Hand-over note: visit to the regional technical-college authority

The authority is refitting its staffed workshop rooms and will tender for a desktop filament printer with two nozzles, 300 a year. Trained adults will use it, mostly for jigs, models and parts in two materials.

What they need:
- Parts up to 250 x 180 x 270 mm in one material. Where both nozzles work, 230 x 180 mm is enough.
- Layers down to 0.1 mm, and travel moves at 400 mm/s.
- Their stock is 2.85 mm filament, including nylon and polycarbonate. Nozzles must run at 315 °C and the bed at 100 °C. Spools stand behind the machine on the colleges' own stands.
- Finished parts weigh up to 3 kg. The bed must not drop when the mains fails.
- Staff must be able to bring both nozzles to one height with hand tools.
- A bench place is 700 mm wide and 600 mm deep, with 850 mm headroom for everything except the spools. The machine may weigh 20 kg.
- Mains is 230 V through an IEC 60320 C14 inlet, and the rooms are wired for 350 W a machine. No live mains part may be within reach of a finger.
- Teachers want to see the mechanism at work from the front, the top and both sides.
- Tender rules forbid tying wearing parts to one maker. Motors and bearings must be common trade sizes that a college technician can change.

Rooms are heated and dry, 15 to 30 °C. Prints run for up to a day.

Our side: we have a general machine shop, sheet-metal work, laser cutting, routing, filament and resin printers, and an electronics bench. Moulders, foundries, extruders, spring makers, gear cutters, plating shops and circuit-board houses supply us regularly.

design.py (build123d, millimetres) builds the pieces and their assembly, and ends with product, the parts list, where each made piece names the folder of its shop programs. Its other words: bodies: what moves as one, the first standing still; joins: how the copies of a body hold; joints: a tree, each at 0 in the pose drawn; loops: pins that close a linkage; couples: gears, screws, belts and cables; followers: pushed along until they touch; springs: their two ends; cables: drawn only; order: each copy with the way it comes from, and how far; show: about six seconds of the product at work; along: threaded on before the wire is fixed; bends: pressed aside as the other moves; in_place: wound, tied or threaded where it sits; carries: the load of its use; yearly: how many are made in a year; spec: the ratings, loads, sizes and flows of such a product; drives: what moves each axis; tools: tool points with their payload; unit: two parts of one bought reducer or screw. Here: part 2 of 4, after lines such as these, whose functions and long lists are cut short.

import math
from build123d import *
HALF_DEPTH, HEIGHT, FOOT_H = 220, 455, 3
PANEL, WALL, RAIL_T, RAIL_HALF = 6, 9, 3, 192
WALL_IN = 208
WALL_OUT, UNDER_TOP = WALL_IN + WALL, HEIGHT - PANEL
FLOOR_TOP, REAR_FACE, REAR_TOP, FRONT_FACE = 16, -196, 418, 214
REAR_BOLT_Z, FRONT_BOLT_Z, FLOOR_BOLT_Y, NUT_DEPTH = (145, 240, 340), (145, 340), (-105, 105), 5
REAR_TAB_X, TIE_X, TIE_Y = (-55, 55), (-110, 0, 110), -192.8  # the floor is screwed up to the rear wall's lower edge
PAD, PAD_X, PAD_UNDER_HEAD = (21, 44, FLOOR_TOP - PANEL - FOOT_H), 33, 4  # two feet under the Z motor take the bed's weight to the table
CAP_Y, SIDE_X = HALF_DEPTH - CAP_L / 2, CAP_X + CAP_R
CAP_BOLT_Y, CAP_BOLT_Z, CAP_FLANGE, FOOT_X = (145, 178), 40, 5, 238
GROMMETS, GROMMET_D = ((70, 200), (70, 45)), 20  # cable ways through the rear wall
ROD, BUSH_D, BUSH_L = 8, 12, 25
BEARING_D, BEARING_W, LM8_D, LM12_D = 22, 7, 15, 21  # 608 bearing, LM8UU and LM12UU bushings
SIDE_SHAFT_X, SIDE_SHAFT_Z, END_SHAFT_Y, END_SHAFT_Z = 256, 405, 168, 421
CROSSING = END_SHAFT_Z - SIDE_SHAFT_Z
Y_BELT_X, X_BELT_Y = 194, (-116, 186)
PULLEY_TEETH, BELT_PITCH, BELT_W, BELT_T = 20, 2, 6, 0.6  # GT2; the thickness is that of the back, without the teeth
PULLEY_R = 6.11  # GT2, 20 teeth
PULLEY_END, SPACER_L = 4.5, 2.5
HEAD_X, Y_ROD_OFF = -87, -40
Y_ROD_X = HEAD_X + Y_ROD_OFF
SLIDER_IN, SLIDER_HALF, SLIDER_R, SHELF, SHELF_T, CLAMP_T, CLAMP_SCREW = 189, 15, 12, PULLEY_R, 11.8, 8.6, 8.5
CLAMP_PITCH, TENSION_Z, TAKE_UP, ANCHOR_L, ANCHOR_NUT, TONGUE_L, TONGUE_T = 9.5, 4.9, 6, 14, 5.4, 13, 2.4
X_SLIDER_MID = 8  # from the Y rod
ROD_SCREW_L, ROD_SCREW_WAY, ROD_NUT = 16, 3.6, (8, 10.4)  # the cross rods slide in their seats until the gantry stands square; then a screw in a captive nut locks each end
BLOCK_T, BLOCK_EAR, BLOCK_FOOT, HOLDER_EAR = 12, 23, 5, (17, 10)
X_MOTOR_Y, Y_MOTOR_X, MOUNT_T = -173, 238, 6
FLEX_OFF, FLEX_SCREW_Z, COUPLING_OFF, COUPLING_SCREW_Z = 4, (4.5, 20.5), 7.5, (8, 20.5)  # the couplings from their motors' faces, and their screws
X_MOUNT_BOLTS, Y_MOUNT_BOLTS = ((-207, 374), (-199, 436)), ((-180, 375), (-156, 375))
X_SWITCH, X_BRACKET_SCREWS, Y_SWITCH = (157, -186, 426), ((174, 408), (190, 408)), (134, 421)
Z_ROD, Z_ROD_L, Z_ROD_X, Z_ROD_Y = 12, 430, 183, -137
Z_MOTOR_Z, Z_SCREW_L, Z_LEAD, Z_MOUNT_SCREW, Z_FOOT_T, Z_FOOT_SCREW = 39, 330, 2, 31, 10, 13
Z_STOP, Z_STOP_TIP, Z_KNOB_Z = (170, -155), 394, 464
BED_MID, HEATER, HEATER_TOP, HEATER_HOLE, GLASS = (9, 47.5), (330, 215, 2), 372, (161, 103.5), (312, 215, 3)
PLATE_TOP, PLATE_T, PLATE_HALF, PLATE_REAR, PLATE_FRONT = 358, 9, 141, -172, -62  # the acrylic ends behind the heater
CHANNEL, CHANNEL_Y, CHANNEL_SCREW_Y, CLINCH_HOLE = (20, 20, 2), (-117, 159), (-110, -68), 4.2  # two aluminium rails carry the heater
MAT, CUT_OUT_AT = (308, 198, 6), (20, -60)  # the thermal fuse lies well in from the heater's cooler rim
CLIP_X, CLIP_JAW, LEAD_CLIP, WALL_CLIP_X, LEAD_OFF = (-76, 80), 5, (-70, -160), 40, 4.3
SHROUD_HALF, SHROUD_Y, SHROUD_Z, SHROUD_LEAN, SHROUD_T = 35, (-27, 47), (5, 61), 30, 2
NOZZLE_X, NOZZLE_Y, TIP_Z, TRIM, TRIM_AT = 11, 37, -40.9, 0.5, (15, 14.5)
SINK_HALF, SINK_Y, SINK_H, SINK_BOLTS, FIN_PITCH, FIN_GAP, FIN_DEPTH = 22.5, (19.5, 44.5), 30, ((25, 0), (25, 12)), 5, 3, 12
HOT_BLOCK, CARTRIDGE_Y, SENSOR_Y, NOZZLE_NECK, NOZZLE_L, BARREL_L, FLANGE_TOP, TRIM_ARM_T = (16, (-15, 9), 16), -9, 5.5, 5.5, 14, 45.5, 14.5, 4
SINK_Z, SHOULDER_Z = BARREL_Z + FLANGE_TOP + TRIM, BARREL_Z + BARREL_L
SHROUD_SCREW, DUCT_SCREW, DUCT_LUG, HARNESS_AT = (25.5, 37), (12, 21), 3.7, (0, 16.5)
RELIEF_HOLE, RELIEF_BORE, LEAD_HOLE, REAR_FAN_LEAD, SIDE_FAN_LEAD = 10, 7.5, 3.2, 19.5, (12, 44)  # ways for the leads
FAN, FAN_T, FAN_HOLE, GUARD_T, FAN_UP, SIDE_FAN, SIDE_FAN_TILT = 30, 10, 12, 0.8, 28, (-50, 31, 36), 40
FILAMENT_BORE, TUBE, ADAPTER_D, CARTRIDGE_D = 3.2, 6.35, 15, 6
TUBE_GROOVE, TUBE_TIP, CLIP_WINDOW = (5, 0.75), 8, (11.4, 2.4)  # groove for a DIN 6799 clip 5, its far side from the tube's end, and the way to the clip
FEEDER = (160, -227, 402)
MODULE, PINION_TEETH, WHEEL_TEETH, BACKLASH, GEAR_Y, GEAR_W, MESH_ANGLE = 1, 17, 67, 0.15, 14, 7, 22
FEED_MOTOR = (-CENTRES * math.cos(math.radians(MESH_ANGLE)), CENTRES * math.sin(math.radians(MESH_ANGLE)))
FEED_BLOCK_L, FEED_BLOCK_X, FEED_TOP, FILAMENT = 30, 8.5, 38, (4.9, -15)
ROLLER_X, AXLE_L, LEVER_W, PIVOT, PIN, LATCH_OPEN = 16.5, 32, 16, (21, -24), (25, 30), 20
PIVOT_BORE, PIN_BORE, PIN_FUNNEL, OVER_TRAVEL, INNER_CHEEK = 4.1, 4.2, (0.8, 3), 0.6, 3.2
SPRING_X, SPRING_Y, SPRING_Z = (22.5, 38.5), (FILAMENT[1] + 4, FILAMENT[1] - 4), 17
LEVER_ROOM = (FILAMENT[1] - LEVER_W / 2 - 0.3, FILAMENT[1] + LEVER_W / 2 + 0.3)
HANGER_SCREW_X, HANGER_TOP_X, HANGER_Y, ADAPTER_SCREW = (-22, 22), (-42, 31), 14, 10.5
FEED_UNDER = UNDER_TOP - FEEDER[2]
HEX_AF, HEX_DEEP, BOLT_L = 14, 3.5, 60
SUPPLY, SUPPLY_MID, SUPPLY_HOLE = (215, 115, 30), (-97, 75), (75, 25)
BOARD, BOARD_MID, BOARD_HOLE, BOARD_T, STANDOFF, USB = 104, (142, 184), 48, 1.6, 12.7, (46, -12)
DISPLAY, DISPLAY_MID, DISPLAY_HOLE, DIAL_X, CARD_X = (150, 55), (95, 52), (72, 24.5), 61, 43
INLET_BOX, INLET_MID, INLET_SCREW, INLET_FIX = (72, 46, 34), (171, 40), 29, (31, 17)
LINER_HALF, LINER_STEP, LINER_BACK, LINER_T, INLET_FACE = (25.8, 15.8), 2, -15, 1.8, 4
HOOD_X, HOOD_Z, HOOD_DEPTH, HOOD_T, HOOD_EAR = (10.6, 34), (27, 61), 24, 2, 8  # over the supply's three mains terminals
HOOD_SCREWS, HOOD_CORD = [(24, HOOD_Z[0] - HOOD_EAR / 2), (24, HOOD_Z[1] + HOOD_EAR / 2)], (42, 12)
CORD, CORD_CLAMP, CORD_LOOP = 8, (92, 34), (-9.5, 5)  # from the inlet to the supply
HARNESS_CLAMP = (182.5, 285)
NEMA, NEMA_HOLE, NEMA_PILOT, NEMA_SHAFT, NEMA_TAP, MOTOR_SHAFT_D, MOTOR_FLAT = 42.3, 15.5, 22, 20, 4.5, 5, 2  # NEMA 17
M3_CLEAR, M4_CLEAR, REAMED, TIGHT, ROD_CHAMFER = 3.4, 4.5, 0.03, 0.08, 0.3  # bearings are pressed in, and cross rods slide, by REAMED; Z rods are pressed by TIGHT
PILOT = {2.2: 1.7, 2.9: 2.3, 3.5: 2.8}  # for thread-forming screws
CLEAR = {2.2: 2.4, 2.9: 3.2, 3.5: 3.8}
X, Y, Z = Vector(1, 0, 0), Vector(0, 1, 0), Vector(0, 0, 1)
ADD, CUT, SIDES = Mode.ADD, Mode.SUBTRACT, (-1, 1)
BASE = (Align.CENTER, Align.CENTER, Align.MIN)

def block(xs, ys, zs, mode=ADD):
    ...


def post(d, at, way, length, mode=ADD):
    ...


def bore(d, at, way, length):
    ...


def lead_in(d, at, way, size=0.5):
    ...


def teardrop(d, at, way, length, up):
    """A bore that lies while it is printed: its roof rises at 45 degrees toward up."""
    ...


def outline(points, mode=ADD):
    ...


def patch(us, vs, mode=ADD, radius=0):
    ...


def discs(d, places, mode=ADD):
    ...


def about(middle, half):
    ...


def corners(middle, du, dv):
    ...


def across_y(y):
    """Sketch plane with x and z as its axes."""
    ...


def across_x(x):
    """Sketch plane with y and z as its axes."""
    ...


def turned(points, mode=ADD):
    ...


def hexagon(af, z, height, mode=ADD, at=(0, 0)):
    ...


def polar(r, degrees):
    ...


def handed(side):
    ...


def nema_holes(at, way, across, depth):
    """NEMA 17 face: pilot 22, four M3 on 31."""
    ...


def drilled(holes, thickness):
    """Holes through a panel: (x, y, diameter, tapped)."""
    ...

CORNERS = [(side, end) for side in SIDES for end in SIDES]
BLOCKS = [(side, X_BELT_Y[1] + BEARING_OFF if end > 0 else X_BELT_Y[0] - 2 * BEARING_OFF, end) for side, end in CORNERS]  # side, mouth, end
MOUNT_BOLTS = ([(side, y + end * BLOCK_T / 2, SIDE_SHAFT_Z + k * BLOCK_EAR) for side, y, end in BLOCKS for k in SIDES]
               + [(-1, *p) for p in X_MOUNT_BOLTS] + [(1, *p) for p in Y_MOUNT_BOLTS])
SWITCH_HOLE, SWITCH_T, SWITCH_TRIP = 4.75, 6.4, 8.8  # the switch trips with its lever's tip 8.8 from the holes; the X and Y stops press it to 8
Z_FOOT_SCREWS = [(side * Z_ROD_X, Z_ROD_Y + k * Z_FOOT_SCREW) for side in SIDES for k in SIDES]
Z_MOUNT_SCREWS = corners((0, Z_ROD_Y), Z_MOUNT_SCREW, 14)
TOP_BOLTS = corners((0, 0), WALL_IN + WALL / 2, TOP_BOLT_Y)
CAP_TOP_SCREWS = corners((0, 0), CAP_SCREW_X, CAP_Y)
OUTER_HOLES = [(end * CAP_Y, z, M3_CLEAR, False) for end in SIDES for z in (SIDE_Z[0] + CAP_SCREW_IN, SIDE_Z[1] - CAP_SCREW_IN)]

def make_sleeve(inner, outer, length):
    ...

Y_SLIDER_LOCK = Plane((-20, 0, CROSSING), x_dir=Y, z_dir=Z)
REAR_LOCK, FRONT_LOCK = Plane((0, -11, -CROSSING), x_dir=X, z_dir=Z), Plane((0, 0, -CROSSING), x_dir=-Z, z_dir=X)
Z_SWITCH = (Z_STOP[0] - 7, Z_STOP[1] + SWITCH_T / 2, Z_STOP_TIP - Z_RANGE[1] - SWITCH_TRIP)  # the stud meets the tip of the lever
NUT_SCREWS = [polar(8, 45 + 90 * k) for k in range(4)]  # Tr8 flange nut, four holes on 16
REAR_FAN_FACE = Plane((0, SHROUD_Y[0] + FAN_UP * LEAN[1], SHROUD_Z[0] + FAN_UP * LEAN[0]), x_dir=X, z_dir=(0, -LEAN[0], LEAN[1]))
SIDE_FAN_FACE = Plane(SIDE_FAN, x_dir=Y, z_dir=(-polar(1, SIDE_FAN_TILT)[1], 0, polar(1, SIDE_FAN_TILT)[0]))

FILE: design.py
def make_fan_duct():
    """Leads the side fan's air round the Y bushing and down to the print, under the heater blocks."""
    (c, s), (x, y, z) = polar(1, SIDE_FAN_TILT), SIDE_FAN
    seat = lambda at, under=0: (at, z + (at - x) * s / c - under / c)
    shelf = 10.5 - CROSSING
    with BuildPart() as duct:
        with BuildSketch(across_y(y + FAN / 2)):
            outline([(-SHROUD_HALF, seat(-37)[1]), seat(-37), seat(-62.5), (-62.5, 20), (-61, 14), (-61, -29), (-54, -36.5), (-36, -36.5), (-31.5, -38.4), (-30, -38.4), (-30, -30.3), (-37, -27), (-51, -27), (-51, shelf), (-SHROUD_HALF, shelf)])
        extrude(amount=FAN)
        with BuildSketch(across_y(y + FAN / 2 - 1.6)):
            outline([seat(-36.6, 5.5), seat(-59.4, 5.5), (-59.4, -28.4), (-53.3, -34.9), (-35.7, -34.9), (-29, -37.3), (-29, -32), (-31, -32), (-37.4, -28.6), (-52.6, -28.6), (-52.6, -3), (-36.6, 13)])
        extrude(amount=FAN - 3.2, mode=CUT)
        bore(FAN - 5, SIDE_FAN_FACE.origin, -SIDE_FAN_FACE.z_dir, 5.6)
        for u, v in corners((0, 0), FAN_HOLE, FAN_HOLE):
            bore(PILOT[2.2], SIDE_FAN_FACE.from_local_coords((u, v, 0)), -SIDE_FAN_FACE.z_dir, 5.6)
        block((-SHROUD_HALF - DUCT_LUG, -SHROUD_HALF), (DUCT_SCREW[0] - 4, y - FAN / 2), about(DUCT_SCREW[1], 6))
        bore(CLEAR[2.9], (-SHROUD_HALF, *DUCT_SCREW), -X, DUCT_LUG)
    return duct.part


FIN_SLOTS, FIN_FLOOR = [k * FIN_PITCH for k in range(-3, 4)], 3  # the floor turns the air rearward, away from the heater blocks
BARREL_SCREW_Z, SINK_TAP = 8.5, 7  # the key passes under the carriage's cheek


def make_heat_sink():
    """Its underside lies at z = 0."""
    with BuildPart() as sink:
        with BuildSketch():
            patch(about(0, SINK_HALF), SINK_Y)
            discs(ROD, [(k * NOZZLE_X, NOZZLE_Y) for k in SIDES], CUT)
        extrude(amount=SINK_H)
        with BuildSketch(across_y(SINK_Y[0])):
            with Locations(*((x, SINK_H) for x in FIN_SLOTS)):
                SlotOverall(2 * (SINK_H - FIN_FLOOR), FIN_GAP, rotation=90)
        extrude(amount=-FIN_DEPTH, mode=CUT)
        for side in SIDES:
            lead_in(ROD, (side * NOZZLE_X, NOZZLE_Y, SINK_H), -Z, 0.3)
            for y, z in SINK_BOLTS:
                bore(3, (side * SINK_HALF, y, z - SINK_Z), -side * X, SINK_TAP)
            bore(4, (side * SINK_HALF, NOZZLE_Y, BARREL_SCREW_Z), -side * X, 10)
    return sink.part


# Radius and height, from cold-drawn bar. The M6 ends go into the heater block and the tube adapter; the shank sits in the sink with heat paste
NECK_R, SHANK_R, FUNNEL_R = 2, 3.98, 2
BARREL = [(2.4, 0), (3, 0.6), (3, 6.4), (NECK_R, 7.4), (NECK_R, FLANGE_TOP - 2), (5, FLANGE_TOP - 2), (5, FLANGE_TOP), (SHANK_R, FLANGE_TOP), (SHANK_R, BARREL_L - 0.3), (SHANK_R - 0.3, BARREL_L),
          (2.3, BARREL_L), (2.3, BARREL_L + 2), (3, BARREL_L + 2.7), (3, BARREL_L + 11.4), (2.4, BARREL_L + 12)]
NOZZLE = [(0.5, 0), (2.5, 2), (4.7, 2), (4.7, NOZZLE_NECK - 0.5), (2.4, NOZZLE_NECK - 0.5), (2.4, NOZZLE_NECK + 1.5), (3, NOZZLE_NECK + 2.1), (3, NOZZLE_L - 0.6), (2.4, NOZZLE_L)]
NOZZLE_AF, ORIFICE, MELT_FLOOR = 8, 0.5, 1.6


def make_heat_break():
    with BuildPart() as barrel:
        turned([(FILAMENT_BORE / 2, 0), *BARREL, (FUNNEL_R, BARREL[-1][1]), (FILAMENT_BORE / 2, BARREL[-1][1] - 0.7)])
    return barrel.part


def make_nozzle():
    with BuildPart() as nozzle:
        turned([(ORIFICE / 2, 0), *NOZZLE, (FILAMENT_BORE / 2, NOZZLE_L), (FILAMENT_BORE / 2, MELT_FLOOR + 0.96), (ORIFICE / 2, MELT_FLOOR + 0.15)])
        hexagon(NOZZLE_AF, 0, NOZZLE_L, Mode.INTERSECT)
    return nozzle.part


def make_heater_block():
    """For a 6 x 20 cartridge and an M3 stud thermistor."""
    width, depth, height = HOT_BLOCK
    with BuildPart() as heater:
        block(about(0, width / 2), depth, (0, height))
        bore(6, (0, 0, 0), Z, height)
        bore(CARTRIDGE_D, (-width / 2, CARTRIDGE_Y, height / 2), X, width)
        bore(3, (-width / 2, SENSOR_Y, height / 2), X, width)
        bore(3, (0, depth[0], height / 2), Y, 5)
    return heater.part


TRIM_REACH = math.hypot(TRIM_AT[0] - NOZZLE_X, TRIM_AT[1] - NOZZLE_Y)
TRIM_ARM_HOLES = [(TRIM_REACH, 0, 4, True)]


def make_trim_arm():
    with BuildPart() as arm:
        with BuildSketch():
            with Locations((TRIM_REACH / 2, 0)):
                SlotCenterToCenter(TRIM_REACH, 12)
            Circle(3.1, mode=CUT)
        extrude(amount=TRIM_ARM_T)
        drilled(TRIM_ARM_HOLES, TRIM_ARM_T)
    return arm.part


HEAD_ADAPTER_H, FEED_ADAPTER_H, FEED_NECK = 54, 15, (10.5, 6)
HEAD_SOCKET, FEED_SOCKET, ADAPTER_THREAD, INSERT_D = 40, 4, 8, 8
TUBE_SEAT, FILAMENT_WAY = TUBE + 0.25, FILAMENT_BORE + 0.2


def tube_socket(floor, height, way):
    """For 1/4 inch guide tube. Its clip bears on the roof of a window that runs right through along way, so that a screwdriver can push it off."""
    (width, high), roof = CLIP_WINDOW, floor + TUBE_TIP + 0.15
    bore(FILAMENT_WAY, (0, 0, 0), Z, floor)
    lead_in(FILAMENT_WAY, (0, 0, floor), -Z, 0.4)
    bore(TUBE_SEAT, (0, 0, floor), Z, height - floor)
    lead_in(TUBE_SEAT, (0, 0, height), -Z, 0.6)
    with Locations(Plane((0, 0, roof - high), x_dir=way)):
        Box(ADAPTER_D, width, high, align=BASE, mode=CUT)


def make_head_adapter():
    """Stands out through the housing's roof, so that the tube comes off with the housing on."""
    room = BARREL[-1][1] - BARREL_L + 0.5
    with BuildPart() as adapter:
        Cylinder(ADAPTER_D / 2, HEAD_ADAPTER_H, align=BASE)
        chamfer(adapter.edges().sort_by(Axis.Z)[-1], 1)
        turned([(0, 0), (INSERT_D / 2, 0), (INSERT_D / 2, ADAPTER_THREAD), (3.3, ADAPTER_THREAD + 0.7), (3.3, room), (0, room + 3.3)], CUT)  # for the M6 insert and the heat break's end
        tube_socket(HEAD_SOCKET, HEAD_ADAPTER_H, Y)
    return adapter.part


# ================================================================ feeders
def make_feeder_adapter():
    """Its window runs along x: the two legs beside it take the tube's lean toward the head, and the top plate is out of the screwdriver's way."""
    with BuildPart() as adapter:
        Cylinder(ADAPTER_D / 2, FEED_ADAPTER_H, align=BASE)
        chamfer(adapter.edges().sort_by(Axis.Z)[-1], 0.6)
        post(FEED_NECK[0], (0, 0, FEED_ADAPTER_H), Z, FEED_NECK[1])
        with BuildSketch():
            SlotCenterToCenter(2 * ADAPTER_SCREW, 8, rotation=90)
            discs(CLEAR[2.9], [(0, k * ADAPTER_SCREW) for k in SIDES], CUT)
        extrude(amount=3)
        tube_socket(FEED_SOCKET, FEED_ADAPTER_H + FEED_NECK[1], X)
        lead_in(FILAMENT_WAY, (0, 0, 0), Z, 0.8)
    return adapter.part


def swung(x, z, degrees):
    """A point of the latch after it has swung outward."""
    (c, s), dx, dz = polar(1, degrees), x - PIVOT[0], z - PIVOT[1]
    return (PIVOT[0] + dx * c + dz * s, PIVOT[1] - dx * s + dz * c)


LATCH_STOP, BAND_X, PIVOT_POST = 13, ROLLER_X - ROD / 2 - 0.3, -LEVER_ROOM[1] - INNER_CHEEK - 0.3


def make_feeder_housing(side):
    fx, fy = FILAMENT
    peg = swung(38, 2.5, LATCH_OPEN)
    with BuildPart() as housing:
        with BuildSketch(across_y(MOUNT_T)) as plate:
            outline([(-63, -14), (-20, -14), (10, -33), (32, -33), (52, -12), (54, 60), (42, 60), (30, FEED_UNDER), (-63, FEED_UNDER)])
            fillet(plate.vertices(), 5)
        extrude(amount=MOUNT_T)
        with BuildSketch(across_y(0)):
            outline([(-15.5, -10), (-8, -18), (FEED_BLOCK_X, -18), (FEED_BLOCK_X, 25), (LATCH_STOP, 25), (LATCH_STOP, FEED_TOP), (-6, FEED_TOP), (-15.5, 26)])
        extrude(amount=FEED_BLOCK_L)
        with BuildPart():  # closes the outer bearing's seat, beside the roller's axle
            post(BEARING_D + 8, (0, -FEED_BLOCK_L, 0), Y, BEARING_W)
            with BuildSketch():
                outline([(0, -FEED_BLOCK_L), (BAND_X, -FEED_BLOCK_L), (BAND_X, LEVER_ROOM[0] - BAND_X + FEED_BLOCK_X), (FEED_BLOCK_X, LEVER_ROOM[0]), (0, LEVER_ROOM[0])])
            extrude(amount=BEARING_D, both=True, mode=Mode.INTERSECT)
        post(12, (PIVOT[0], 0, PIVOT[1]), -Y, PIVOT_POST)
        post(12, (PIN[0], 0, PIN[1]), -Y, -LEVER_ROOM[1])
        post(11, (peg[0], 0, peg[1]), -Y, 13)  # stops the open latch
        nema_holes((FEED_MOTOR[0], 0, FEED_MOTOR[1]), Y, X, MOUNT_T)
        with Locations(Plane((0, MOUNT_T, 0), z_dir=-Y)):  # seats for two 608 bearings
            Cylinder((BEARING_D - REAMED) / 2, BEARING_W, align=BASE, mode=CUT)
            with Locations((0, 0, BEARING_W)):
                Cone((BEARING_D - REAMED) / 2, 4.6, 6.4, align=BASE, mode=CUT)
        bore(9.2, (0, 0, 0), -Y, FEED_BLOCK_L)
        bore(BEARING_D - REAMED, (0, -FEED_BLOCK_L, 0), Y, BEARING_W)
        lead_in(BEARING_D, (0, -FEED_BLOCK_L, 0), Y, 0.3)
        lead_in(BEARING_D, (0, MOUNT_T, 0), -Y)
        with Locations(Plane((0, BEARING_W - FEED_BLOCK_L, 0), z_dir=Y)):
            Cone(9, 4.6, 2.7, align=BASE, mode=CUT)
        with Locations(Plane((ROLLER_X, fy + 4, 0), z_dir=-Y)):  # room for the roller
            Cylinder(12.5, 8, align=BASE, mode=CUT)
            with Locations((0, 0, 8)):
                Cone(12.5, 8, 4.5, align=BASE, mode=CUT)
        block((0, FEED_BLOCK_X), (BEARING_W - FEED_BLOCK_L, fy - 4), about(0, 4), CUT)
        bore(FILAMENT_BORE + 0.2, (fx, fy, -18), Z, FEED_TOP + 18)
        for z, high in ((-18, 3), (3, 10)):  # funnels at the inlet and over the bolt
            with Locations((fx, fy, z)):
                Cone(3.4, FILAMENT_BORE / 2, high, align=BASE, mode=CUT)
        for k in SIDES:
            bore(PILOT[2.9], (fx, fy + k * ADAPTER_SCREW, FEED_TOP), -Z, 11)
        bore(PIVOT_BORE, (PIVOT[0], -PIVOT_POST, PIVOT[1]), Y, PIVOT_POST + MOUNT_T)
        bore(PIN_BORE, (PIN[0], LEVER_ROOM[1], PIN[1]), Y, 15)
        with Locations(Plane((PIN[0], LEVER_ROOM[1], PIN[1]), z_dir=Y)):  # 15 degrees: the pin draws the latch home
            Cone(PIN_BORE / 2 + PIN_FUNNEL[0], PIN_BORE / 2, PIN_FUNNEL[1], align=BASE, mode=CUT)
        for x in HANGER_SCREW_X:
            bore(CLEAR[2.9], (x, 0, FEED_UNDER - 4), Y, MOUNT_T)
        handed(side)
    return housing.part


def make_left_housing():
    return make_feeder_housing(-1)


def make_right_housing():
    return make_feeder_housing(1)


def make_feeder_hanger(side):
    """Hangs the feeder under the top plate, backs its plate on all sides and guards the gears."""
    with BuildPart() as hanger:
        with BuildSketch(across_y(22)):
            outline([(-64, -12), (-60, -12), (-60, FEED_UNDER - 12), (-56, FEED_UNDER - 8), (30, FEED_UNDER - 8), (36, FEED_UNDER - 14), (36, 15), (44, 15), (44, FEED_UNDER), (-61, FEED_UNDER), (-64, FEED_UNDER - 3)])
        extrude(amount=22 - MOUNT_T)
        for xs, zs in (((-64, -60), (-40, -11)), ((36, 40), (-40, 16)), ((-64, 40), (-40, -37))):  # round the gears; 9 remain to the rear wall
            block(xs, (MOUNT_T, 22), zs)
        with BuildSketch(across_y(MOUNT_T + 2)):  # shuts the gap under the housing's plate
            outline([(-64, -40), (14, -40), (14, -31), (8, -28), (-18, -11), (-64, -11)])
        extrude(amount=2)
        kx, kz = polar(1, -MESH_ANGLE - 3 * 360 / PINION_TEETH)  # way for the key to the pinion's screw
        bore(6, (FEED_MOTOR[0] + 20 * kx, GEAR_Y - PINION_HUB[1] / 2, FEED_MOTOR[1] + 20 * kz), Vector(kx, 0, kz), 45)
        for x in HANGER_SCREW_X:
            bore(PILOT[2.9], (x, MOUNT_T, FEED_UNDER - 4), Y, 10)
        for x in HANGER_TOP_X:
            bore(PILOT[3.5], (x, HANGER_Y, FEED_UNDER), -Z, 8)
        handed(side)
    return hanger.part


def make_left_hanger():
    return make_feeder_hanger(-1)


def make_right_hanger():
    return make_feeder_hanger(1)


def make_idler_lever():
    """Carries the 608 roller; symmetric about the filament, which lies at y = 0."""
    back = PIVOT[0] + 5.5
    with BuildPart() as lever:
        with BuildSketch(across_y(LEVER_W / 2)):
            outline([(back, PIVOT[1] - 5), (back, 22), (FEED_BLOCK_X, 22), (FEED_BLOCK_X, 15), (9.5, 14), (9.5, -12), (17, PIVOT[1] - 5)])
        extrude(amount=LEVER_W)
        block((FEED_BLOCK_X, back), (-3.8, 3.8), (-12, 12), CUT)
        teardrop(ROD - REAMED, (ROLLER_X, -LEVER_W / 2, 0), Y, LEVER_W, -X)
        for k in SIDES:
            lead_in(ROD, (ROLLER_X, k * LEVER_W / 2, 0), -k * Y, 0.3)
        bore(PIVOT_BORE, (PIVOT[0], -LEVER_W / 2, PIVOT[1]), Y, LEVER_W)
        for y in SPRING_Y:
            bore(6.6, (back, y - FILAMENT[1], SPRING_Z), -X, back - SPRING_X[0])
    return lever.part


LATCH_Y, LATCH_T = -FEED_BLOCK_L - 0.5, 6


def make_latch(side):
    """Holds the two springs against the idler lever, until its pin is pulled; then it draws the lever back by the roller's axle."""
    with BuildPart() as latch:
        with BuildSketch(across_y(LATCH_Y)) as cheek:
            outline([(15, PIVOT[1] - 6), (27, PIVOT[1] - 6), (42, 8), (42, 42), (-14, 42), (-14, 35), (15, 31)])
            fillet(cheek.vertices(), 1.5)
        extrude(amount=LATCH_T)
        with BuildSketch(across_y(LATCH_Y + 2)) as handle:
            outline([(38, 8), (42, 8), (68, 12), (68, 17), (42, 19), (38, 19)])
            fillet(handle.vertices().group_by(Axis.X)[-1], 1.5)
        extrude(amount=LATCH_T + 2)
        with BuildSketch(across_y(LEVER_ROOM[1] - 0.3)):
            outline([(29, 8), (42, 8), (42, FEED_TOP), (LATCH_STOP + OVER_TRAVEL, FEED_TOP), (LATCH_STOP + OVER_TRAVEL, 25), (29, 25)])
        extrude(amount=LEVER_ROOM[1] - 0.3 - LATCH_Y)
        block((29, 42), (LATCH_Y, LEVER_ROOM[1]), (8, 22))
        with BuildSketch(across_y(LEVER_ROOM[1])):  # inner cheek: the latch bears on its pivot on both sides of the springs
            outline([(16, -29), (26.5, -29), (31, -3), (31, 8), (42, 8), (42, 22), (29, 22), (23, 8), (22.5, -8), (16, -18)])
        extrude(amount=-INNER_CHEEK)
        post(11, (PIVOT[0], LATCH_Y, PIVOT[1]), Y, LEVER_ROOM[0] - LATCH_Y)
        post(16, (ROLLER_X + 0.6, LATCH_Y, 0), -Y, LATCH_T)
        bore(ROD + 2, (ROLLER_X + 0.6, LATCH_Y, 0), -Y, 3.4)  # the axle floats in it, shut in by its floor and the housing's plate
        bore(PIVOT_BORE, (PIVOT[0], LATCH_Y - LATCH_T, PIVOT[1]), Y, LATCH_T - LATCH_Y)
        bore(PIN_BORE, (PIN[0], LATCH_Y - LATCH_T, PIN[1]), Y, 40)
        for y in SPRING_Y:
            bore(6.6, (29, y, SPRING_Z), X, SPRING_X[1] - 29)
        handed(side)
    return latch.part


def make_left_latch():
    return make_latch(-1)


def make_right_latch():
    return make_latch(1)


def make_pin_knob():
    with BuildPart() as knob:
        with BuildSketch(Plane.XZ):
            with BuildLine():
                Polyline((15.5, 13), (15.5, 15), (15, 15.6), (0, 15.6), (0, 9), (2.05, 9), (2.05, 0.4), (2.4, 0), (5, 0), (5, 1))
                ThreePointArc((5, 1), (9.5, 7.6), (15.5, 13))
            make_face()
        revolve(axis=Axis.Z)
    return knob.part


def gear_outline(teeth):
    pitch = MODULE * teeth / 2
    base, tip, root = pitch * math.cos(math.radians(20)), pitch + MODULE, pitch - 1.25 * MODULE
    involute = lambda r: math.degrees(math.tan(math.acos(base / r)) - math.acos(base / r))
    half = lambda r: math.degrees((math.pi * MODULE - 2 * BACKLASH) / 4 / pitch) + involute(pitch) - involute(max(r, base))
    low = max(base, root)
    with BuildSketch() as gear:
        with BuildLine():
            for k in range(teeth):
                a, step = 360 * k / teeth, 360 / teeth
                for way in SIDES:
                    ThreePointArc(*(polar(r, a + way * half(r)) for r in (low, pitch, tip)))
                    if low > root:
                        Line(polar(root, a + way * half(root)), polar(low, a + way * half(low)))
                Line(polar(tip, a - half(tip)), polar(tip, a + half(tip)))
                Line(polar(root, a + half(root)), polar(root, a + step - half(root)))
        make_face()
    return gear.sketch


PINION_HUB, WHEEL_HUB = (14, 8), (12, GEAR_Y - MOUNT_T)
PINION_BORE, PINION_FLAT = MOTOR_SHAFT_D + 0.1, MOTOR_FLAT + 0.05  # for the D shaft of a NEMA 17 motor


def make_pinion():
    with BuildPart() as pinion:
        extrude(gear_outline(PINION_TEETH), amount=GEAR_W, dir=Z)
        post(PINION_HUB[0], (0, 0, 0), -Z, PINION_HUB[1])
        with BuildSketch(Plane.XY.offset(GEAR_W)):  # the shaft's flat carries the torque; the set screw only keeps the pinion in place
            Circle(PINION_BORE / 2)
            patch((PINION_FLAT, MOTOR_SHAFT_D), about(0, MOTOR_SHAFT_D), CUT)
        extrude(amount=-GEAR_W - PINION_HUB[1], mode=CUT)
        bore(3, (0, 0, -PINION_HUB[1] / 2), X, 10)
    return pinion.part


WHEEL_BORE, HEX_PLAY, HEX_RELIEF_D = ROD + 0.1, 0.1, 3
HEX_RELIEFS = [polar(HEX_AF / math.sqrt(3) - 1.3, 60 * k) for k in range(6)]


def make_feed_wheel():
    with BuildPart() as wheel:
        extrude(gear_outline(WHEEL_TEETH), amount=GEAR_W, dir=Z)
        post(WHEEL_HUB[0], (0, 0, 0), -Z, WHEEL_HUB[1])
        bore(WHEEL_BORE, (0, 0, GEAR_W), -Z, 20)
        hexagon(HEX_AF + HEX_PLAY, GEAR_W - HEX_DEEP, HEX_DEEP, CUT)
        for x, y in HEX_RELIEFS:
            bore(HEX_RELIEF_D, (x, y, GEAR_W), -Z, HEX_DEEP)
    return wheel.part


BOLT_HEAD, BOLT_THREAD = 5.3, 13
BOLT_FACE_Y = GEAR_Y + GEAR_W - HEX_DEEP
GRIP_Z, GRIP_D, GRIP_W = FILAMENT[1] - BOLT_FACE_Y, 7, 6  # the knurled band that bites the filament
BOLT = [(3.2, -BOLT_L), (4, 0.8 - BOLT_L), (4, GRIP_Z - GRIP_W / 2), (GRIP_D / 2, GRIP_Z - GRIP_W / 2), (GRIP_D / 2, GRIP_Z + GRIP_W / 2), (4, GRIP_Z + GRIP_W / 2), (4, 0),
        (8.2, 0), (8.2, BOLT_HEAD - 0.7), (7, BOLT_HEAD)]


def make_toothed_bolt():
    with BuildPart() as bolt:
        turned([(0, -BOLT_L), *BOLT, (0, BOLT_HEAD)])
        hexagon(HEX_AF, -BOLT_L, 2 * BOLT_L, Mode.INTERSECT)
    return bolt.part


# Wire, outside, active coils, free length, fitted length
BED_SPRING = (1, 7.5, 5, 16.5, HEATER_TOP - HEATER[2] - PLATE_TOP)
IDLER_SPRING = (0.9, 6.2, 9, 19.5, SPRING_X[1] - SPRING_X[0])
TRIM_SPRING = (0.9, 6.8, 18, 46, SHROUD_Z[1] - SHROUD_T - SHOULDER_Z - TRIM_ARM_T)
KNOB_SPRING = (0.8, 9, 3, 14, Z_KNOB_Z - HEIGHT)


def make_spring(spring):
    wire, outer, _, _, fitted = spring
    return make_sleeve(outer - 2 * wire, outer, fitted)


def make_bed_spring():
    return make_spring(BED_SPRING)


def make_idler_spring():
    return make_spring(IDLER_SPRING)


def make_trim_spring():
    return make_spring(TRIM_SPRING)


def make_knob_spring():
    return make_spring(KNOB_SPRING)


def make_inlet_box():
    """A cradle, open upward and toward the rear wall at z = 0; the window takes an IEC 60320 C14 module."""
    width, height, depth = INLET_BOX
    with BuildPart() as box:
        with BuildSketch():
            RectangleRounded(width, height, 3)
        extrude(amount=depth)
        block(about(0, LINER_HALF[0] + 0.2), (-LINER_HALF[1] - LINER_STEP - 0.2, height / 2), (0, depth - INLET_FACE), CUT)
        block(about(0, 23.7), about(0, 13.7), (0, depth), CUT)
        block((-width / 2, 0), about(0, CORD / 2 - 0.2), (0, CORD), CUT)  # grips the mains cord
        for k in SIDES:
            bore(PILOT[2.9], (k * INLET_SCREW, 0, depth), -Z, 12)
            bore(PILOT[2.9], (k * INLET_FIX[0], k * INLET_FIX[1], 0), Z, 9)
    return box.part


def make_inlet_liner():
    """Shuts in the inlet's live tabs and their receptacles. It lies in the cradle and reaches through the rear wall, on which its step bears."""
    (x, y), mouth = LINER_HALF, INLET_BOX[2] - INLET_FACE
    with BuildPart() as liner:
        with BuildSketch(Plane.XY.offset(LINER_BACK)):
            RectangleRounded(2 * x, 2 * y, 3)
        extrude(amount=-LINER_BACK)
        with BuildSketch(across_x(3 - x)):
            outline([(-y, -0.2), (y, -0.2), (y + LINER_STEP, LINER_STEP - 0.2), (y + LINER_STEP, mouth), (-y - LINER_STEP, mouth), (-y - LINER_STEP, LINER_STEP - 0.2)])
        extrude(amount=2 * x - 6)
        with BuildSketch():
            RectangleRounded(2 * x, 2 * y, 3)
        extrude(amount=mouth)
        with BuildSketch(Plane.XY.offset(LINER_BACK + LINER_T)):
            RectangleRounded(2 * (x - LINER_T), 2 * (y - LINER_T), 1)
        extrude(amount=mouth - LINER_BACK, mode=CUT)
        bore(CORD + 0.2, (-x, 0, CORD / 2), X, LINER_T)
    return liner.part


def make_terminal_cover():
    """A hood, open toward the supply and toward the rear wall at z = 0; the mains cord's sheath ends inside it."""
    low, high = HOOD_Z
    with BuildPart() as hood:
        with BuildSketch(across_x(HOOD_X[0])):
            patch(HOOD_Z, (0, HOOD_DEPTH))
            patch((low - HOOD_EAR, high + HOOD_EAR), (0, HOOD_T))
        extrude(amount=HOOD_X[1] - HOOD_X[0])
        block((HOOD_X[0], HOOD_X[1] - HOOD_T), (low + HOOD_T, high - HOOD_T), (0, HOOD_DEPTH - HOOD_T), CUT)
        bore(CORD + 0.2, (HOOD_X[1], *HOOD_CORD), -X, HOOD_T)
        for x, y in HOOD_SCREWS:
            bore(M3_CLEAR, (x, y, 0), Z, HOOD_T)
    return hood.part


# ================================================================ bought parts
def make_cap_screw(d, length):
    head, key = {2: (3.8, 1.5), 3: (5.5, 2.5), 4: (7, 3)}[d]
    with BuildPart() as screw:
        turned([(0, -length), (0.38 * d, -length), (d / 2, 0.12 * d - length), (d / 2, 0), (head / 2, 0), (head / 2, 0.9 * d), (head / 2 - 0.09 * d, d), (0, d)])
        hexagon(key, 0.45 * d, d, CUT)
    return screw.part


def make_button_screw(length):
    """M4."""
    with BuildPart() as screw:
        turned([(0, -length), (1.52, -length), (2, 0.48 - length), (2, 0), (3.8, 0), (3.8, 0.3), (3.45, 0.9), (1.55, 2.2), (0, 2.2)])
        hexagon(2.5, 0.9, 2, CUT)
    return screw.part


def make_tapping_screw(d, length):
    head, high = 1.9 * d, 0.83 * d
    with BuildPart() as screw:
        turned([(0, -length), (0.1 * d, -length), (d / 2, 0.8 * d - length), (d / 2, 0), (head / 2, 0), (head / 2, 0.58 * high), (head / 3, high), (0, high)])
        for turn in (0, 90):
            with Locations(Location((0, 0, 0.5 * high), (0, 0, turn))):
                Box(d, 0.22 * d, high, align=BASE, mode=CUT)
    return screw.part


def make_set_screw(d, length):
    with BuildPart() as screw:
        turned([(0, -length), (0.38 * d, -length), (d / 2, 0.12 * d - length), (d / 2, 0), (0, 0)])
        hexagon(d / 2, -0.5 * d, d, CUT)
    return screw.part


def make_nut(d, af, height, collar=0):
    with BuildPart() as nut:
        hexagon(af, 0, height)
        if collar:
            post(0.94 * af, (0, 0, height), Z, collar)
        bore(d, (0, 0, 0), Z, height + collar)
    return nut.part


def make_clinch_nut():
    with BuildPart() as nut:
        turned([(1.5, -0.9), (CLINCH_HOLE / 2, -0.9), (CLINCH_HOLE / 2, 0), (3.15, 0), (3.15, 1.5), (1.5, 1.5)])
    return nut.part


def make_strain_relief():
    """Snaps into the housing's roof and grips the harness's sleeve."""
    r, inner = RELIEF_HOLE / 2, RELIEF_BORE / 2
    with BuildPart() as bush:
        turned([(inner, -5), (r - 0.4, -5), (r + 0.4, -SHROUD_T), (r, -SHROUD_T), (r, 0), (r + 1.5, 0), (r + 1.5, 1.5), (r, 2), (r - 0.4, 9), (inner, 9)])
    return bush.part


TUBE_END_L = 20


def make_tube_end():
    """The end of a guide tube, with the groove for its clip; the rest of the tube is among the cables"""
    r, (groove, width) = TUBE / 2, TUBE_GROOVE
    with BuildPart() as tube:
        turned([(FILAMENT_BORE / 2, 0), (r - 0.4, 0), (r, 0.4), (r, TUBE_TIP - width), (groove / 2, TUBE_TIP - width), (groove / 2, TUBE_TIP), (r, TUBE_TIP), (r, TUBE_END_L), (FILAMENT_BORE / 2, TUBE_END_L)])
    return tube.part


def make_bed_mat():
    """From the heater's underside, with a pocket for the thermal fuse and its leads and a groove for the thermistor."""
    width, depth, thickness = MAT
    with BuildPart() as mat:
        block(about(0, width / 2), about(0, depth / 2), (-thickness, 0))
        block((-12, CUT_OUT_AT[0] + 5), (-depth / 2, CUT_OUT_AT[1] + 18), (-4.2, 0), CUT)
        block(about(0, 2.5), (-depth / 2, 5), (-2.2, 0), CUT)
    return mat.part


def make_grommet():
    """For a 20 mm hole in a 6 mm panel."""
    r = GROMMET_D / 2
    with BuildPart() as grommet:
        turned([(7.5, -2), (r + 1, -2), (r + 2, -1), (r + 2, 0), (r, 0), (r, PANEL), (r + 0.8, PANEL), (r - 1, PANEL + 3), (7.5, PANEL + 3)])
    return grommet.part


def make_insert(d, outer, length):
    with BuildPart() as insert:
        post(outer, (0, 0, 0), -Z, length)
        bore(d, (0, 0, 0), -Z, length)
    return insert.part


def make_foot():
    with BuildPart() as foot:
        turned([(0, 0), (10, 0), (8.4, -FOOT_H), (0, -FOOT_H)])
    return foot.part


def make_outer_ring():
    r, w = BEARING_D / 2, BEARING_W
    with BuildPart() as ring:
        turned([(r, 0), (r, w), (9.5, w), (9.5, w - 0.3), (6.3, w - 0.3), (6.3, 0.3), (9.5, 0.3), (9.5, 0)])
    return ring.part


def make_e_clip():
    with BuildPart() as clip:
        with BuildSketch():
            Circle(5.5)
            Circle(TUBE_GROOVE[0] / 2, mode=CUT)
            outline([(-2.05, 0), (2.05, 0), (2.2, 6), (-2.2, 6)], CUT)
        extrude(amount=0.7)
    return clip.part


def make_linear_bushing(inner, outer, length):
    r, g = outer / 2, 0.12 * length
    with BuildPart() as bushing:
        turned([(inner / 2 + 0.02, 0), (r - 0.4, 0), (r, 0.4), (r, g), (r - 0.35, g), (r - 0.35, g + 1.1), (r, g + 1.1), (r, length - g - 1.1), (r - 0.35, length - g - 1.1),
                (r - 0.35, length - g), (r, length - g), (r, length - 0.4), (r - 0.4, length), (inner / 2 + 0.02, length)])
    return bushing.part


def make_pulley():
    """From the middle of the belt; the hub lies toward +z."""
    with BuildPart() as pulley:
        with BuildSketch():
            Circle(PULLEY_R)
            with PolarLocations(PULLEY_R - 0.15, PULLEY_TEETH):
                Circle(0.58, mode=CUT)
        extrude(amount=3.5, both=True)
        post(16, (0, 0, -3.5), -Z, 1)
        post(16, (0, 0, 3.5), Z, 8)
        bore(ROD, (0, 0, -PULLEY_END), Z, 16)
        for way in (X, Y):
            bore(3, (0, 0, 7.5), way, 8)
    return pulley.part


def make_belt(centres):
    with BuildPart() as belt:
        with BuildSketch():
            SlotCenterToCenter(centres, 2 * (PULLEY_R + BELT_T))
            SlotCenterToCenter(centres, 2 * PULLEY_R, mode=CUT)
        extrude(amount=BELT_W / 2, both=True)
    return belt.part


def make_flex_coupling():
    with BuildPart() as coupling:
        turned([(2.5, 0), (9, 0), (9.5, 0.5), (9.5, 24.5), (9, 25), (4, 25), (4, 8), (2.5, 8)])
        for z in (9.2, 11.2, 13.2, 15.2):
            turned([(5.5, z), (10, z), (10, z + 0.6), (5.5, z + 0.6)], CUT)
        for z in FLEX_SCREW_Z:
            bore(4, (0, 0, z), X, 10)
    return coupling.part


def make_coupling():
    with BuildPart() as coupling:
        turned([(2.5, 0), (7.5, 0), (8, 0.5), (8, 24.5), (7.5, 25), (4, 25), (4, 15), (2.5, 15)])
        for z in COUPLING_SCREW_Z:
            bore(4, (0, 0, z), X, 8)
    return coupling.part


END_CAP = 9


def nema_section(cut):
    h = NEMA / 2
    outline([(h, h - cut), (h - cut, h), (cut - h, h), (-h, h - cut), (-h, cut - h), (cut - h, -h), (h - cut, -h), (h, cut - h)])


def make_motor_case(length):
    """Both end caps and their four tie screws; the face lies at z = 0."""
    with BuildPart() as case:
        for z in (-END_CAP, -length):
            with BuildSketch(Plane.XY.offset(z)):
                nema_section(4)
            extrude(amount=END_CAP)
        post(NEMA_PILOT, (0, 0, 0), Z, 2)
        for x, y in corners((0, 0), NEMA_HOLE, NEMA_HOLE):
            post(3, (x, y, -END_CAP), -Z, length - 2 * END_CAP)
            bore(3, (x, y, 0), -Z, NEMA_TAP + 1)
            bore(6, (x, y, -length), Z, 2.5)
            post(5.2, (x, y, 0.5 - length), Z, 2)
        bore(5.06, (0, 0, 2), -Z, length + 2)
        bore(8, (0, 0, -length), Z, 2)
    return case.part


def make_motor_stator(length):
    with BuildPart() as stator:
        with BuildSketch(Plane.XY.offset(END_CAP - length)):
            nema_section(6)
            Circle(13, mode=CUT)
            discs(3, corners((0, 0), NEMA_HOLE, NEMA_HOLE), CUT)
        extrude(amount=length - 2 * END_CAP)
    return stator.part


def make_motor_rotor(length):
    with BuildPart() as rotor:
        post(MOTOR_SHAFT_D, (0, 0, 2.5 - length), Z, length + NEMA_SHAFT - 2.5)
        post(25.6, (0, 0, END_CAP + 0.1 - length), Z, length - 2 * END_CAP - 0.2)
        block((MOTOR_FLAT, 3), (-3, 3), (5, NEMA_SHAFT), CUT)
    return rotor.part


def make_z_nut():
    with BuildPart() as nut:
        turned([(4.05, 3.5), (11, 3.5), (11, 0), (5.1, 0), (5.1, -11.5), (4.05, -11.5)])
        for x, y in NUT_SCREWS:
            bore(3.4, (x, y, 0), Z, 3.5)
    return nut.part


def make_star_knob():
    with BuildPart() as knob:
        with BuildSketch(Plane.XY.offset(4)) as star:
            Circle(19.5)
            with PolarLocations(27.5, 4, start_angle=10):
                Circle(14, mode=CUT)
            fillet(star.vertices(), 3)
        extrude(amount=11)
        chamfer(knob.faces().sort_by(Axis.Z)[-1].edges(), 1.2)
        post(14, (0, 0, 0), Z, 4)
        bore(10, (0, 0, 15), -Z, 1)
        post(5, (0, 0, 0), -Z, Z_KNOB_Z - Z_STOP_TIP)
    return knob.part


def make_switch():
    """Subminiature switch with holes 9.5 apart; the lever lies toward +y."""
    with BuildPart() as switch:
        block((-10, 10), (-2.9, 7.3), (0, SWITCH_T))
        for x in (-8, 0, 8):
            block(about(x, 0.3), (-6.4, -2.9), (1.7, 4.7))
        for k in SIDES:
            bore(2.4, (k * SWITCH_HOLE, 0, 0), Z, SWITCH_T)
    return switch.part


def make_switch_lever():
    with BuildPart() as lever:
        with BuildSketch(Plane.XY.offset(1.2)):
            outline([(-9.5, 7.3), (-8, 7.3), (9.5, 11.7), (9.5, 12), (-8, 7.6), (-9.5, 7.6)])
        extrude(amount=4)
    return lever.part


def make_fan():
    with BuildPart() as fan:
        with BuildSketch():
            RectangleRounded(FAN, FAN, 2.5)
            Circle(FAN / 2 - 1, mode=CUT)
            discs(3.2, corners((0, 0), FAN_HOLE, FAN_HOLE), CUT)
        extrude(amount=FAN_T)
        post(15, (0, 0, 0), Z, FAN_T - 1)
        block(about(0, FAN / 2), about(0, 0.8), (0, 1.2))
        block(about(0, 0.8), about(0, FAN / 2), (0, 1.2))
        with PolarLocations(10, 7):
            with Locations(Location((0, 0, 5.2), (40, 0, 0))):
                Box(6.4, 7, 0.8)
    return fan.part


def make_fan_guard():
    with BuildPart() as guard:
        with BuildSketch():
            for r in (12.5, 8.5, 4.5):
                Circle(r)
                Circle(r - 0.9, mode=CUT)
            for turn in (45, -45):
                Rectangle(2.8 * FAN_HOLE, 1, rotation=turn)
            discs(5.4, corners((0, 0), FAN_HOLE, FAN_HOLE))
            discs(3.2, corners((0, 0), FAN_HOLE, FAN_HOLE), CUT)
        extrude(amount=GUARD_T)
    return guard.part


def make_stud_sensor():
    with BuildPart() as sensor:
        hexagon(4.5, 0, 4)
        post(3, (0, 0, 0), -Z, 6)
    return sensor.part

def make_box(width, depth, height, hollow=0):
    with BuildPart() as box:
        Box(width, depth, height, align=BASE)
        if hollow:
            block(about(0, width / 2 - hollow), about(0, depth / 2 - hollow), (height / 3, height), CUT)
    return box.part


def make_bed_clip():
    """From the edge of the heater's underside; it grips toward +y, on the margin that is free of copper."""
    grip = HEATER[2] + GLASS[2]
    with BuildPart() as clip:
        with BuildSketch(across_x(-6)):
            outline([(CLIP_JAW, 0), (0, 0), (0, grip), (3, grip), (3, grip + 0.4), (-0.4, grip + 0.4), (-0.4, -0.4), (CLIP_JAW, -0.4)])
        extrude(amount=12)
    return clip.part


def make_lead_clip():
    """One at each end of the bed's moving loop takes its pull off the pads and plugs."""
    with BuildPart() as clip:
        block(about(0, 10), about(0, 10), (-1.5, 0))
        with BuildSketch(across_y(2)):
            patch(about(0, 8.5), (-8.5, 0), radius=2)
            patch(about(0, 7), about(-LEAD_OFF, 2.7), CUT, 1)
        extrude(amount=4)
    return clip.part


def make_cord_clamp():
    """From its screw hole."""
    with BuildPart() as clamp:
        with BuildSketch(across_x(-4.75)):
            discs(CORD + 2, [CORD_LOOP])
            patch((CORD_LOOP[0], 4.5), (0, 2))
            discs(CORD - 0.4, [CORD_LOOP], CUT)
        extrude(amount=9.5)
        bore(M3_CLEAR, (0, 0, 0), Z, 2)
    return clamp.part


SUPPLY_FAN, TERMINALS = (-63, -20), 15  # the terminal strip lies in a recess at the right end


def make_supply_case():
    width, height, depth = SUPPLY
    end = width / 2 - TERMINALS
    with BuildPart() as case:
        block((-width / 2, end), about(0, height / 2), (0, depth))
        block((end, width / 2), about(0, height / 2), (0, 5))
        block((1 - width / 2, end - 1), about(0, height / 2 - 1), (5, depth - 1), CUT)
        for k in SIDES:
            block((end, width / 2), (k * height / 2, k * (height / 2 - 1)), (0, depth))
        with BuildSketch(Plane.XY.offset(depth)):
            with Locations(SUPPLY_FAN):
                for r in (29, 21):
                    Circle(r)
                    Circle(r - 5, mode=CUT)
                for turn in (45, -45):
                    Rectangle(60, 4, rotation=turn, mode=CUT)
            for x in (54, 62, 70):
                for y, length in ((30, 22), (-24, 30)):
                    patch(about(x, 1.8), about(y, length / 2), radius=1.5)
        extrude(amount=-1, mode=CUT)
        for x in (60, 68, 76, 84):
            block(about(x, 1.5), (height / 2 - 1, height / 2), (10, 24), CUT)
        for x in (-86, -69):  # the cover's screws
            post(5, (x, height / 2, 18), Y, 1.2)
            block(about(x, 1.6), (height / 2 + 0.4, height / 2 + 2), about(18, 0.4), CUT)
        for x, y in corners((0, 0), *SUPPLY_HOLE):
            bore(4, (x, y, 0), Z, 5)
    return case.part


def make_supply_works():
    """Board, transformer and fan inside the case."""
    width, height, depth = SUPPLY
    with BuildPart() as works:
        block((3 - width / 2, width / 2 - TERMINALS - 2), about(0, height / 2 - 3), (5, 7))
        block(about(SUPPLY_FAN[0], 30), about(SUPPLY_FAN[1], 30), (7, depth - 2))
        block((-10, 35), (-22, 22), (7, 26))
        block((46, 88), about(0, height / 2 - 4), (7, 22))
    return works.part


def make_supply_terminals():
    """Nine screw terminals under their guard."""
    width, height, _ = SUPPLY
    with BuildPart() as strip:
        block((width / 2 - TERMINALS, width / 2 - 1), about(0, 45), (5, 22))
        for k in range(-4, 5):
            block((width / 2 - 12, width / 2), about(9.5 * k, 3.8), (13, 20), CUT)
    return strip.part


def make_board(width, height, holes):
    with BuildPart() as board:
        with BuildSketch():
            RectangleRounded(width, height, 2)
            discs(3.2, corners((0, 0), *holes), CUT)
        extrude(amount=BOARD_T)
    return board.part


def make_dial():
    with BuildPart() as dial:
        Box(12, 12, 7, align=BASE)
        post(6, (0, 0, 0), Z, 27)
    return dial.part


def make_dial_knob():
    with BuildPart() as knob:
        turned([(3 - TIGHT / 2, 0), (10, 0), (9, 11), (0, 11), (0, 8), (3 - TIGHT / 2, 8)])
    return knob.part


def make_inlet():
    """Inlet, fuse drawer and rocker in one module."""
    with BuildPart() as inlet:
        with BuildSketch():
            outline([(34, 4), (25, 15.5), (-25, 15.5), (-34, 4), (-34, -4), (-25, -15.5), (25, -15.5), (34, -4)])
            discs(3.2, [(k * INLET_SCREW, 0) for k in SIDES], CUT)
        extrude(amount=3)
        block(about(0, 23.5), about(0, 13.5), (-20, 0))
        with BuildSketch(Plane.XY.offset(3)):
            outline([(22, -7), (22, 7), (17, 12.2), (5.5, 12.2), (5.5, -12.2), (17, -12.2)])
        extrude(amount=-17, mode=CUT)
        for x, y in ((12, -7), (12, 7), (16, 0)):
            block(about(x, 2), about(y, 1), (-14, -2))
        block((-5, 3), about(0, 12), (3, 4))
        with BuildSketch(across_x(-21)):
            outline([(-9, 3), (9, 3), (9, 7), (0, 4.5), (-9, 4)])
        extrude(amount=12)
    return inlet.part


# ================================================================ places
def toward(at, way, across=None):
    """A piece's z along way, and its x along across."""
    return Location(Plane(at, x_dir=across, z_dir=way))


def spot(place, *at):
    return tuple((place * Pos(*at)).position)


def z_axis(place):
    return Plane(place).z_dir


def radial(place, radius, z):
    """A set screw that comes in along -x."""
    return place * toward((radius, 0, z), X)


on_rear = lambda x, z, out=0: toward((x, REAR_FACE - out, z), -Y, X)
on_side = lambda side, x, y, z: toward((side * x, y, z), side * X, Z)
feeder = lambda side, x=0, y=0, z=0: (side * (FEEDER[0] + x), FEEDER[1] + y, FEEDER[2] + z)
head = lambda x=0, y=0, z=0: (HEAD_X + x, y, END_SHAFT_Z + z)
HEAD = Pos(*head())

FRAME_JOINTS = [(side, y, z, way) for side in SIDES for y, z, way in
                [(REAR_FACE + PANEL / 2, z, Y) for z in REAR_BOLT_Z] + [(FRONT_FACE - PANEL / 2, z, Y) for z in FRONT_BOLT_Z] + [(y, FLOOR_TOP - PANEL / 2, Z) for y in FLOOR_BOLT_Y]]
CAP_BOLTS = [(side, end * y) for side, end in CORNERS for y in CAP_BOLT_Y]
X_MOTOR = toward((-SIDE_SHAFT_X, X_MOTOR_Y, SIDE_SHAFT_Z), Y, Z)
Y_MOTOR = toward((Y_MOTOR_X, -END_SHAFT_Y, END_SHAFT_Z), -X, Z)
Z_MOTOR = toward((0, Z_ROD_Y, Z_MOTOR_Z), Z, Y)
FEED_MOTORS = [toward(feeder(side, FEED_MOTOR[0], 0, FEED_MOTOR[1]), Y, X) for side in SIDES]
MESH = [Vector(-side * FEED_MOTOR[0], 0, -FEED_MOTOR[1]).normalized() for side in SIDES]  # from pinion to wheel: a tooth faces a gap
FEED_ROTORS = [toward(m.position, Y, way) * Rot(0, 0, side * 3 * 360 / PINION_TEETH) for m, way, side in zip(FEED_MOTORS, MESH, SIDES)]
PINIONS = [rotor * Pos(0, 0, GEAR_Y) for rotor in FEED_ROTORS]
WHEELS = [toward(feeder(side, 0, GEAR_Y), Y, way) for side, way in zip(SIDES, MESH)]
FLEX_COUPLINGS, Z_COUPLING = [m * Pos(0, 0, FLEX_OFF) for m in (X_MOTOR, Y_MOTOR)], Z_MOTOR * Pos(0, 0, COUPLING_OFF)
PULLEYS = ([toward((side * SIDE_SHAFT_X, y, SIDE_SHAFT_Z), -Y, Z) for side in SIDES for y in X_BELT_Y]
           + [toward((side * Y_BELT_X, end * END_SHAFT_Y, END_SHAFT_Z), -side * X, Z) for end in SIDES for side in SIDES])
HOLDER_AT = [toward((side * WALL_IN, end * END_SHAFT_Y, END_SHAFT_Z), -side * X, -end * Y) for side, end in CORNERS]
BLOCK_AT = [toward((side * SIDE_SHAFT_X, y, SIDE_SHAFT_Z), end * Y, -side * X) for side, y, end in BLOCKS]
BEARINGS = (HOLDER_AT + BLOCK_AT + [toward(feeder(side, 0, y), Y) for side in SIDES for y in (MOUNT_T - BEARING_W, -FEED_BLOCK_L)]
            + [toward(feeder(side, ROLLER_X, FILAMENT[1] - BEARING_W / 2), Y) for side in SIDES])
turn = lambda side: Rot(0, 0, 90 - 90 * side)
Y_SLIDERS = [Pos(side * SIDE_SHAFT_X, 0, SIDE_SHAFT_Z) * turn(side) for side in SIDES]
X_SLIDERS = [Pos(Y_ROD_X, end * END_SHAFT_Y, END_SHAFT_Z) for end in SIDES]
ROD_LOCKS = [slider * Location(face) for slider, face in zip(Y_SLIDERS + X_SLIDERS, (Y_SLIDER_LOCK, Y_SLIDER_LOCK, REAR_LOCK, FRONT_LOCK))]
CLAMPS = ([toward((side * Y_BELT_X, 0, END_SHAFT_Z + SHELF), Z, side * X) for side in SIDES]
          + [toward((Y_ROD_X + X_SLIDER_MID, y, SIDE_SHAFT_Z + SHELF), Z, end * Y) for y, end in zip(X_BELT_Y, SIDES)])
ANCHORS = [toward(clamp.position, Z, across) * Pos(0, SLIDER_HALF + TAKE_UP, 0) for clamp, across in zip(CLAMPS, (X, X, -Y, -Y))]
SWITCHES = [toward(X_SWITCH, Z, Y), toward((WALL_OUT, *Y_SWITCH), X, Z), toward(Z_SWITCH, -Y, X)]
FANS = [HEAD * Location(face) for face in (REAR_FAN_FACE, SIDE_FAN_FACE)]
HOT_Z = TIP_Z + NOZZLE_NECK + HOT_BLOCK[2] / 2
HEAD_ADAPTERS = [Pos(*head(side * NOZZLE_X, NOZZLE_Y, SHOULDER_Z + TRIM_ARM_T * (side > 0))) for side in SIDES]
FEED_ADAPTERS = [toward(feeder(side, *FILAMENT, FEED_TOP), Z, X) for side in SIDES]
TUBE_ENDS = [a * toward((0, 0, HEAD_SOCKET), Z, -X) for a in HEAD_ADAPTERS] + [a * toward((0, 0, FEED_SOCKET), Z, Y) for a in FEED_ADAPTERS]
BED_CORNERS, BED_UNDER = corners(BED_MID, *HEATER_HOLE), HEATER_TOP - HEATER[2]
CORD_CLAMPS = [on_rear(*CORD_CLAMP), on_rear(*HARNESS_CLAMP) * Rot(0, 0, 90)]
SUPPLY_AT, BOARD_AT, INLET_AT = on_rear(*SUPPLY_MID), on_rear(*BOARD_MID, STANDOFF), on_rear(*INLET_MID)
DISPLAY_AT = toward((DISPLAY_MID[0], FRONT_FACE - PANEL - STANDOFF - BOARD_T, DISPLAY_MID[1]), Y, X)
on_board = lambda x, y: BOARD_AT * Pos(x, y, BOARD_T)
MOTOR_SOCKETS, HEATER_SOCKETS = [(-37 + 15 * k, 45) for k in range(6)], [(x, -45) for x in (-4, 7, 18, 29, -15)]
SIGNAL_SOCKETS = [(24 + 10 * i, 6 + 8 * j) for i in range(3) for j in range(2)] + [(-36, -10 + 7 * k) for k in range(4)]
# The sockets' names on the RAMBo 1.2, which hangs with its motor row on top. E0, heat 0 and T0 serve the right feeder and nozzle
SOCKET = {**dict(zip(("E1", "E0", "Z", "second Z", "Y", "X"), MOTOR_SOCKETS)), **dict(zip(("fan 1", "heat 1", "fan 0", "heat 0", "bed"), HEATER_SOCKETS)),
          **dict(zip(("Z min", "Z max", "Y min", "Y max", "X min", "X max", "T0", "T1", "T2", "T3"), SIGNAL_SOCKETS))}
DISPLAY_SOCKETS, DISPLAY_HEADERS = [(-27, -30), (-27, -19)], [DISPLAY_AT * toward((x, 0, 0), -Z, X) for x in (-32, -8)]  # two rows of five pins each

AT = {
    "Frame screw": [on_side(side, WALL_OUT, y, z) for side, y, z, _ in FRAME_JOINTS],
    "Frame nut": [toward((side * (WALL_IN - NUT_DEPTH), y, z), -side * X, way) for side, y, z, way in FRAME_JOINTS],
    "Top screw": [Pos(x, y, HEIGHT) for x, y in TOP_BOLTS],
    "Top nut": [toward((x, y, UNDER_TOP - RAIL_T - NUT_DEPTH), -Z, X) for x, y in TOP_BOLTS],
    "Tie screw": [toward((x, TIE_Y, FLOOR_TOP - PANEL), -Z) for x in TIE_X],
    "Tie nut": [toward((x, TIE_Y, FLOOR_TOP + NUT_DEPTH), Z, Y) for x in TIE_X],
    "Cap bolt": [toward((side * WALL_IN, y, CAP_BOLT_Z), -side * X) for side, y in CAP_BOLTS],
    "Cap nut": [on_side(side, WALL_OUT + CAP_FLANGE, y, CAP_BOLT_Z) for side, y in CAP_BOLTS],
    "Cap screw": [Pos(x, y, HEIGHT) for x, y in CAP_TOP_SCREWS] + [on_side(side, SIDE_X, y, z) for side in SIDES for y, z, *_ in OUTER_HOLES],
    "Floor screw": [toward((x, y, FLOOR_TOP - PANEL), -Z) for x, y in Z_FOOT_SCREWS],
    "Pad screw": [toward((x, y, FLOOR_TOP - PANEL - PAD_UNDER_HEAD), -Z) for x, y in Z_MOUNT_SCREWS],
    "Holder screw": [p * toward((HOLDER_EAR[0], k * HOLDER_EAR[1], -WALL), -Z) for p in HOLDER_AT for k in SIDES],
    "Block screw": [on_side(side, WALL_OUT + BLOCK_FOOT, y, z) for side, y, z in MOUNT_BOLTS[:-2]],
    "Y mount screw": [on_side(1, Y_MOTOR_X, *p) for p in Y_MOUNT_BOLTS],
    "Mount nut": [toward((side * WALL_IN, y, z), -side * X, Z) for side, y, z in MOUNT_BOLTS],
    "Rod screw": [p * Pos(0, 0, ROD / 2 + ROD_SCREW_L) for p in ROD_LOCKS],
    "Rod nut": [p * Pos(0, 0, ROD_NUT[0]) for p in ROD_LOCKS],
    "Motor screw": [m * Pos(u, v, MOUNT_T) for m in (X_MOTOR, Y_MOTOR, Z_MOTOR, *FEED_MOTORS) for u, v in corners((0, 0), NEMA_HOLE, NEMA_HOLE)],
    "Pulley screw": [radial(p * Rot(0, 0, angle), 8, 7.5) for angle in (0, 90) for p in PULLEYS],
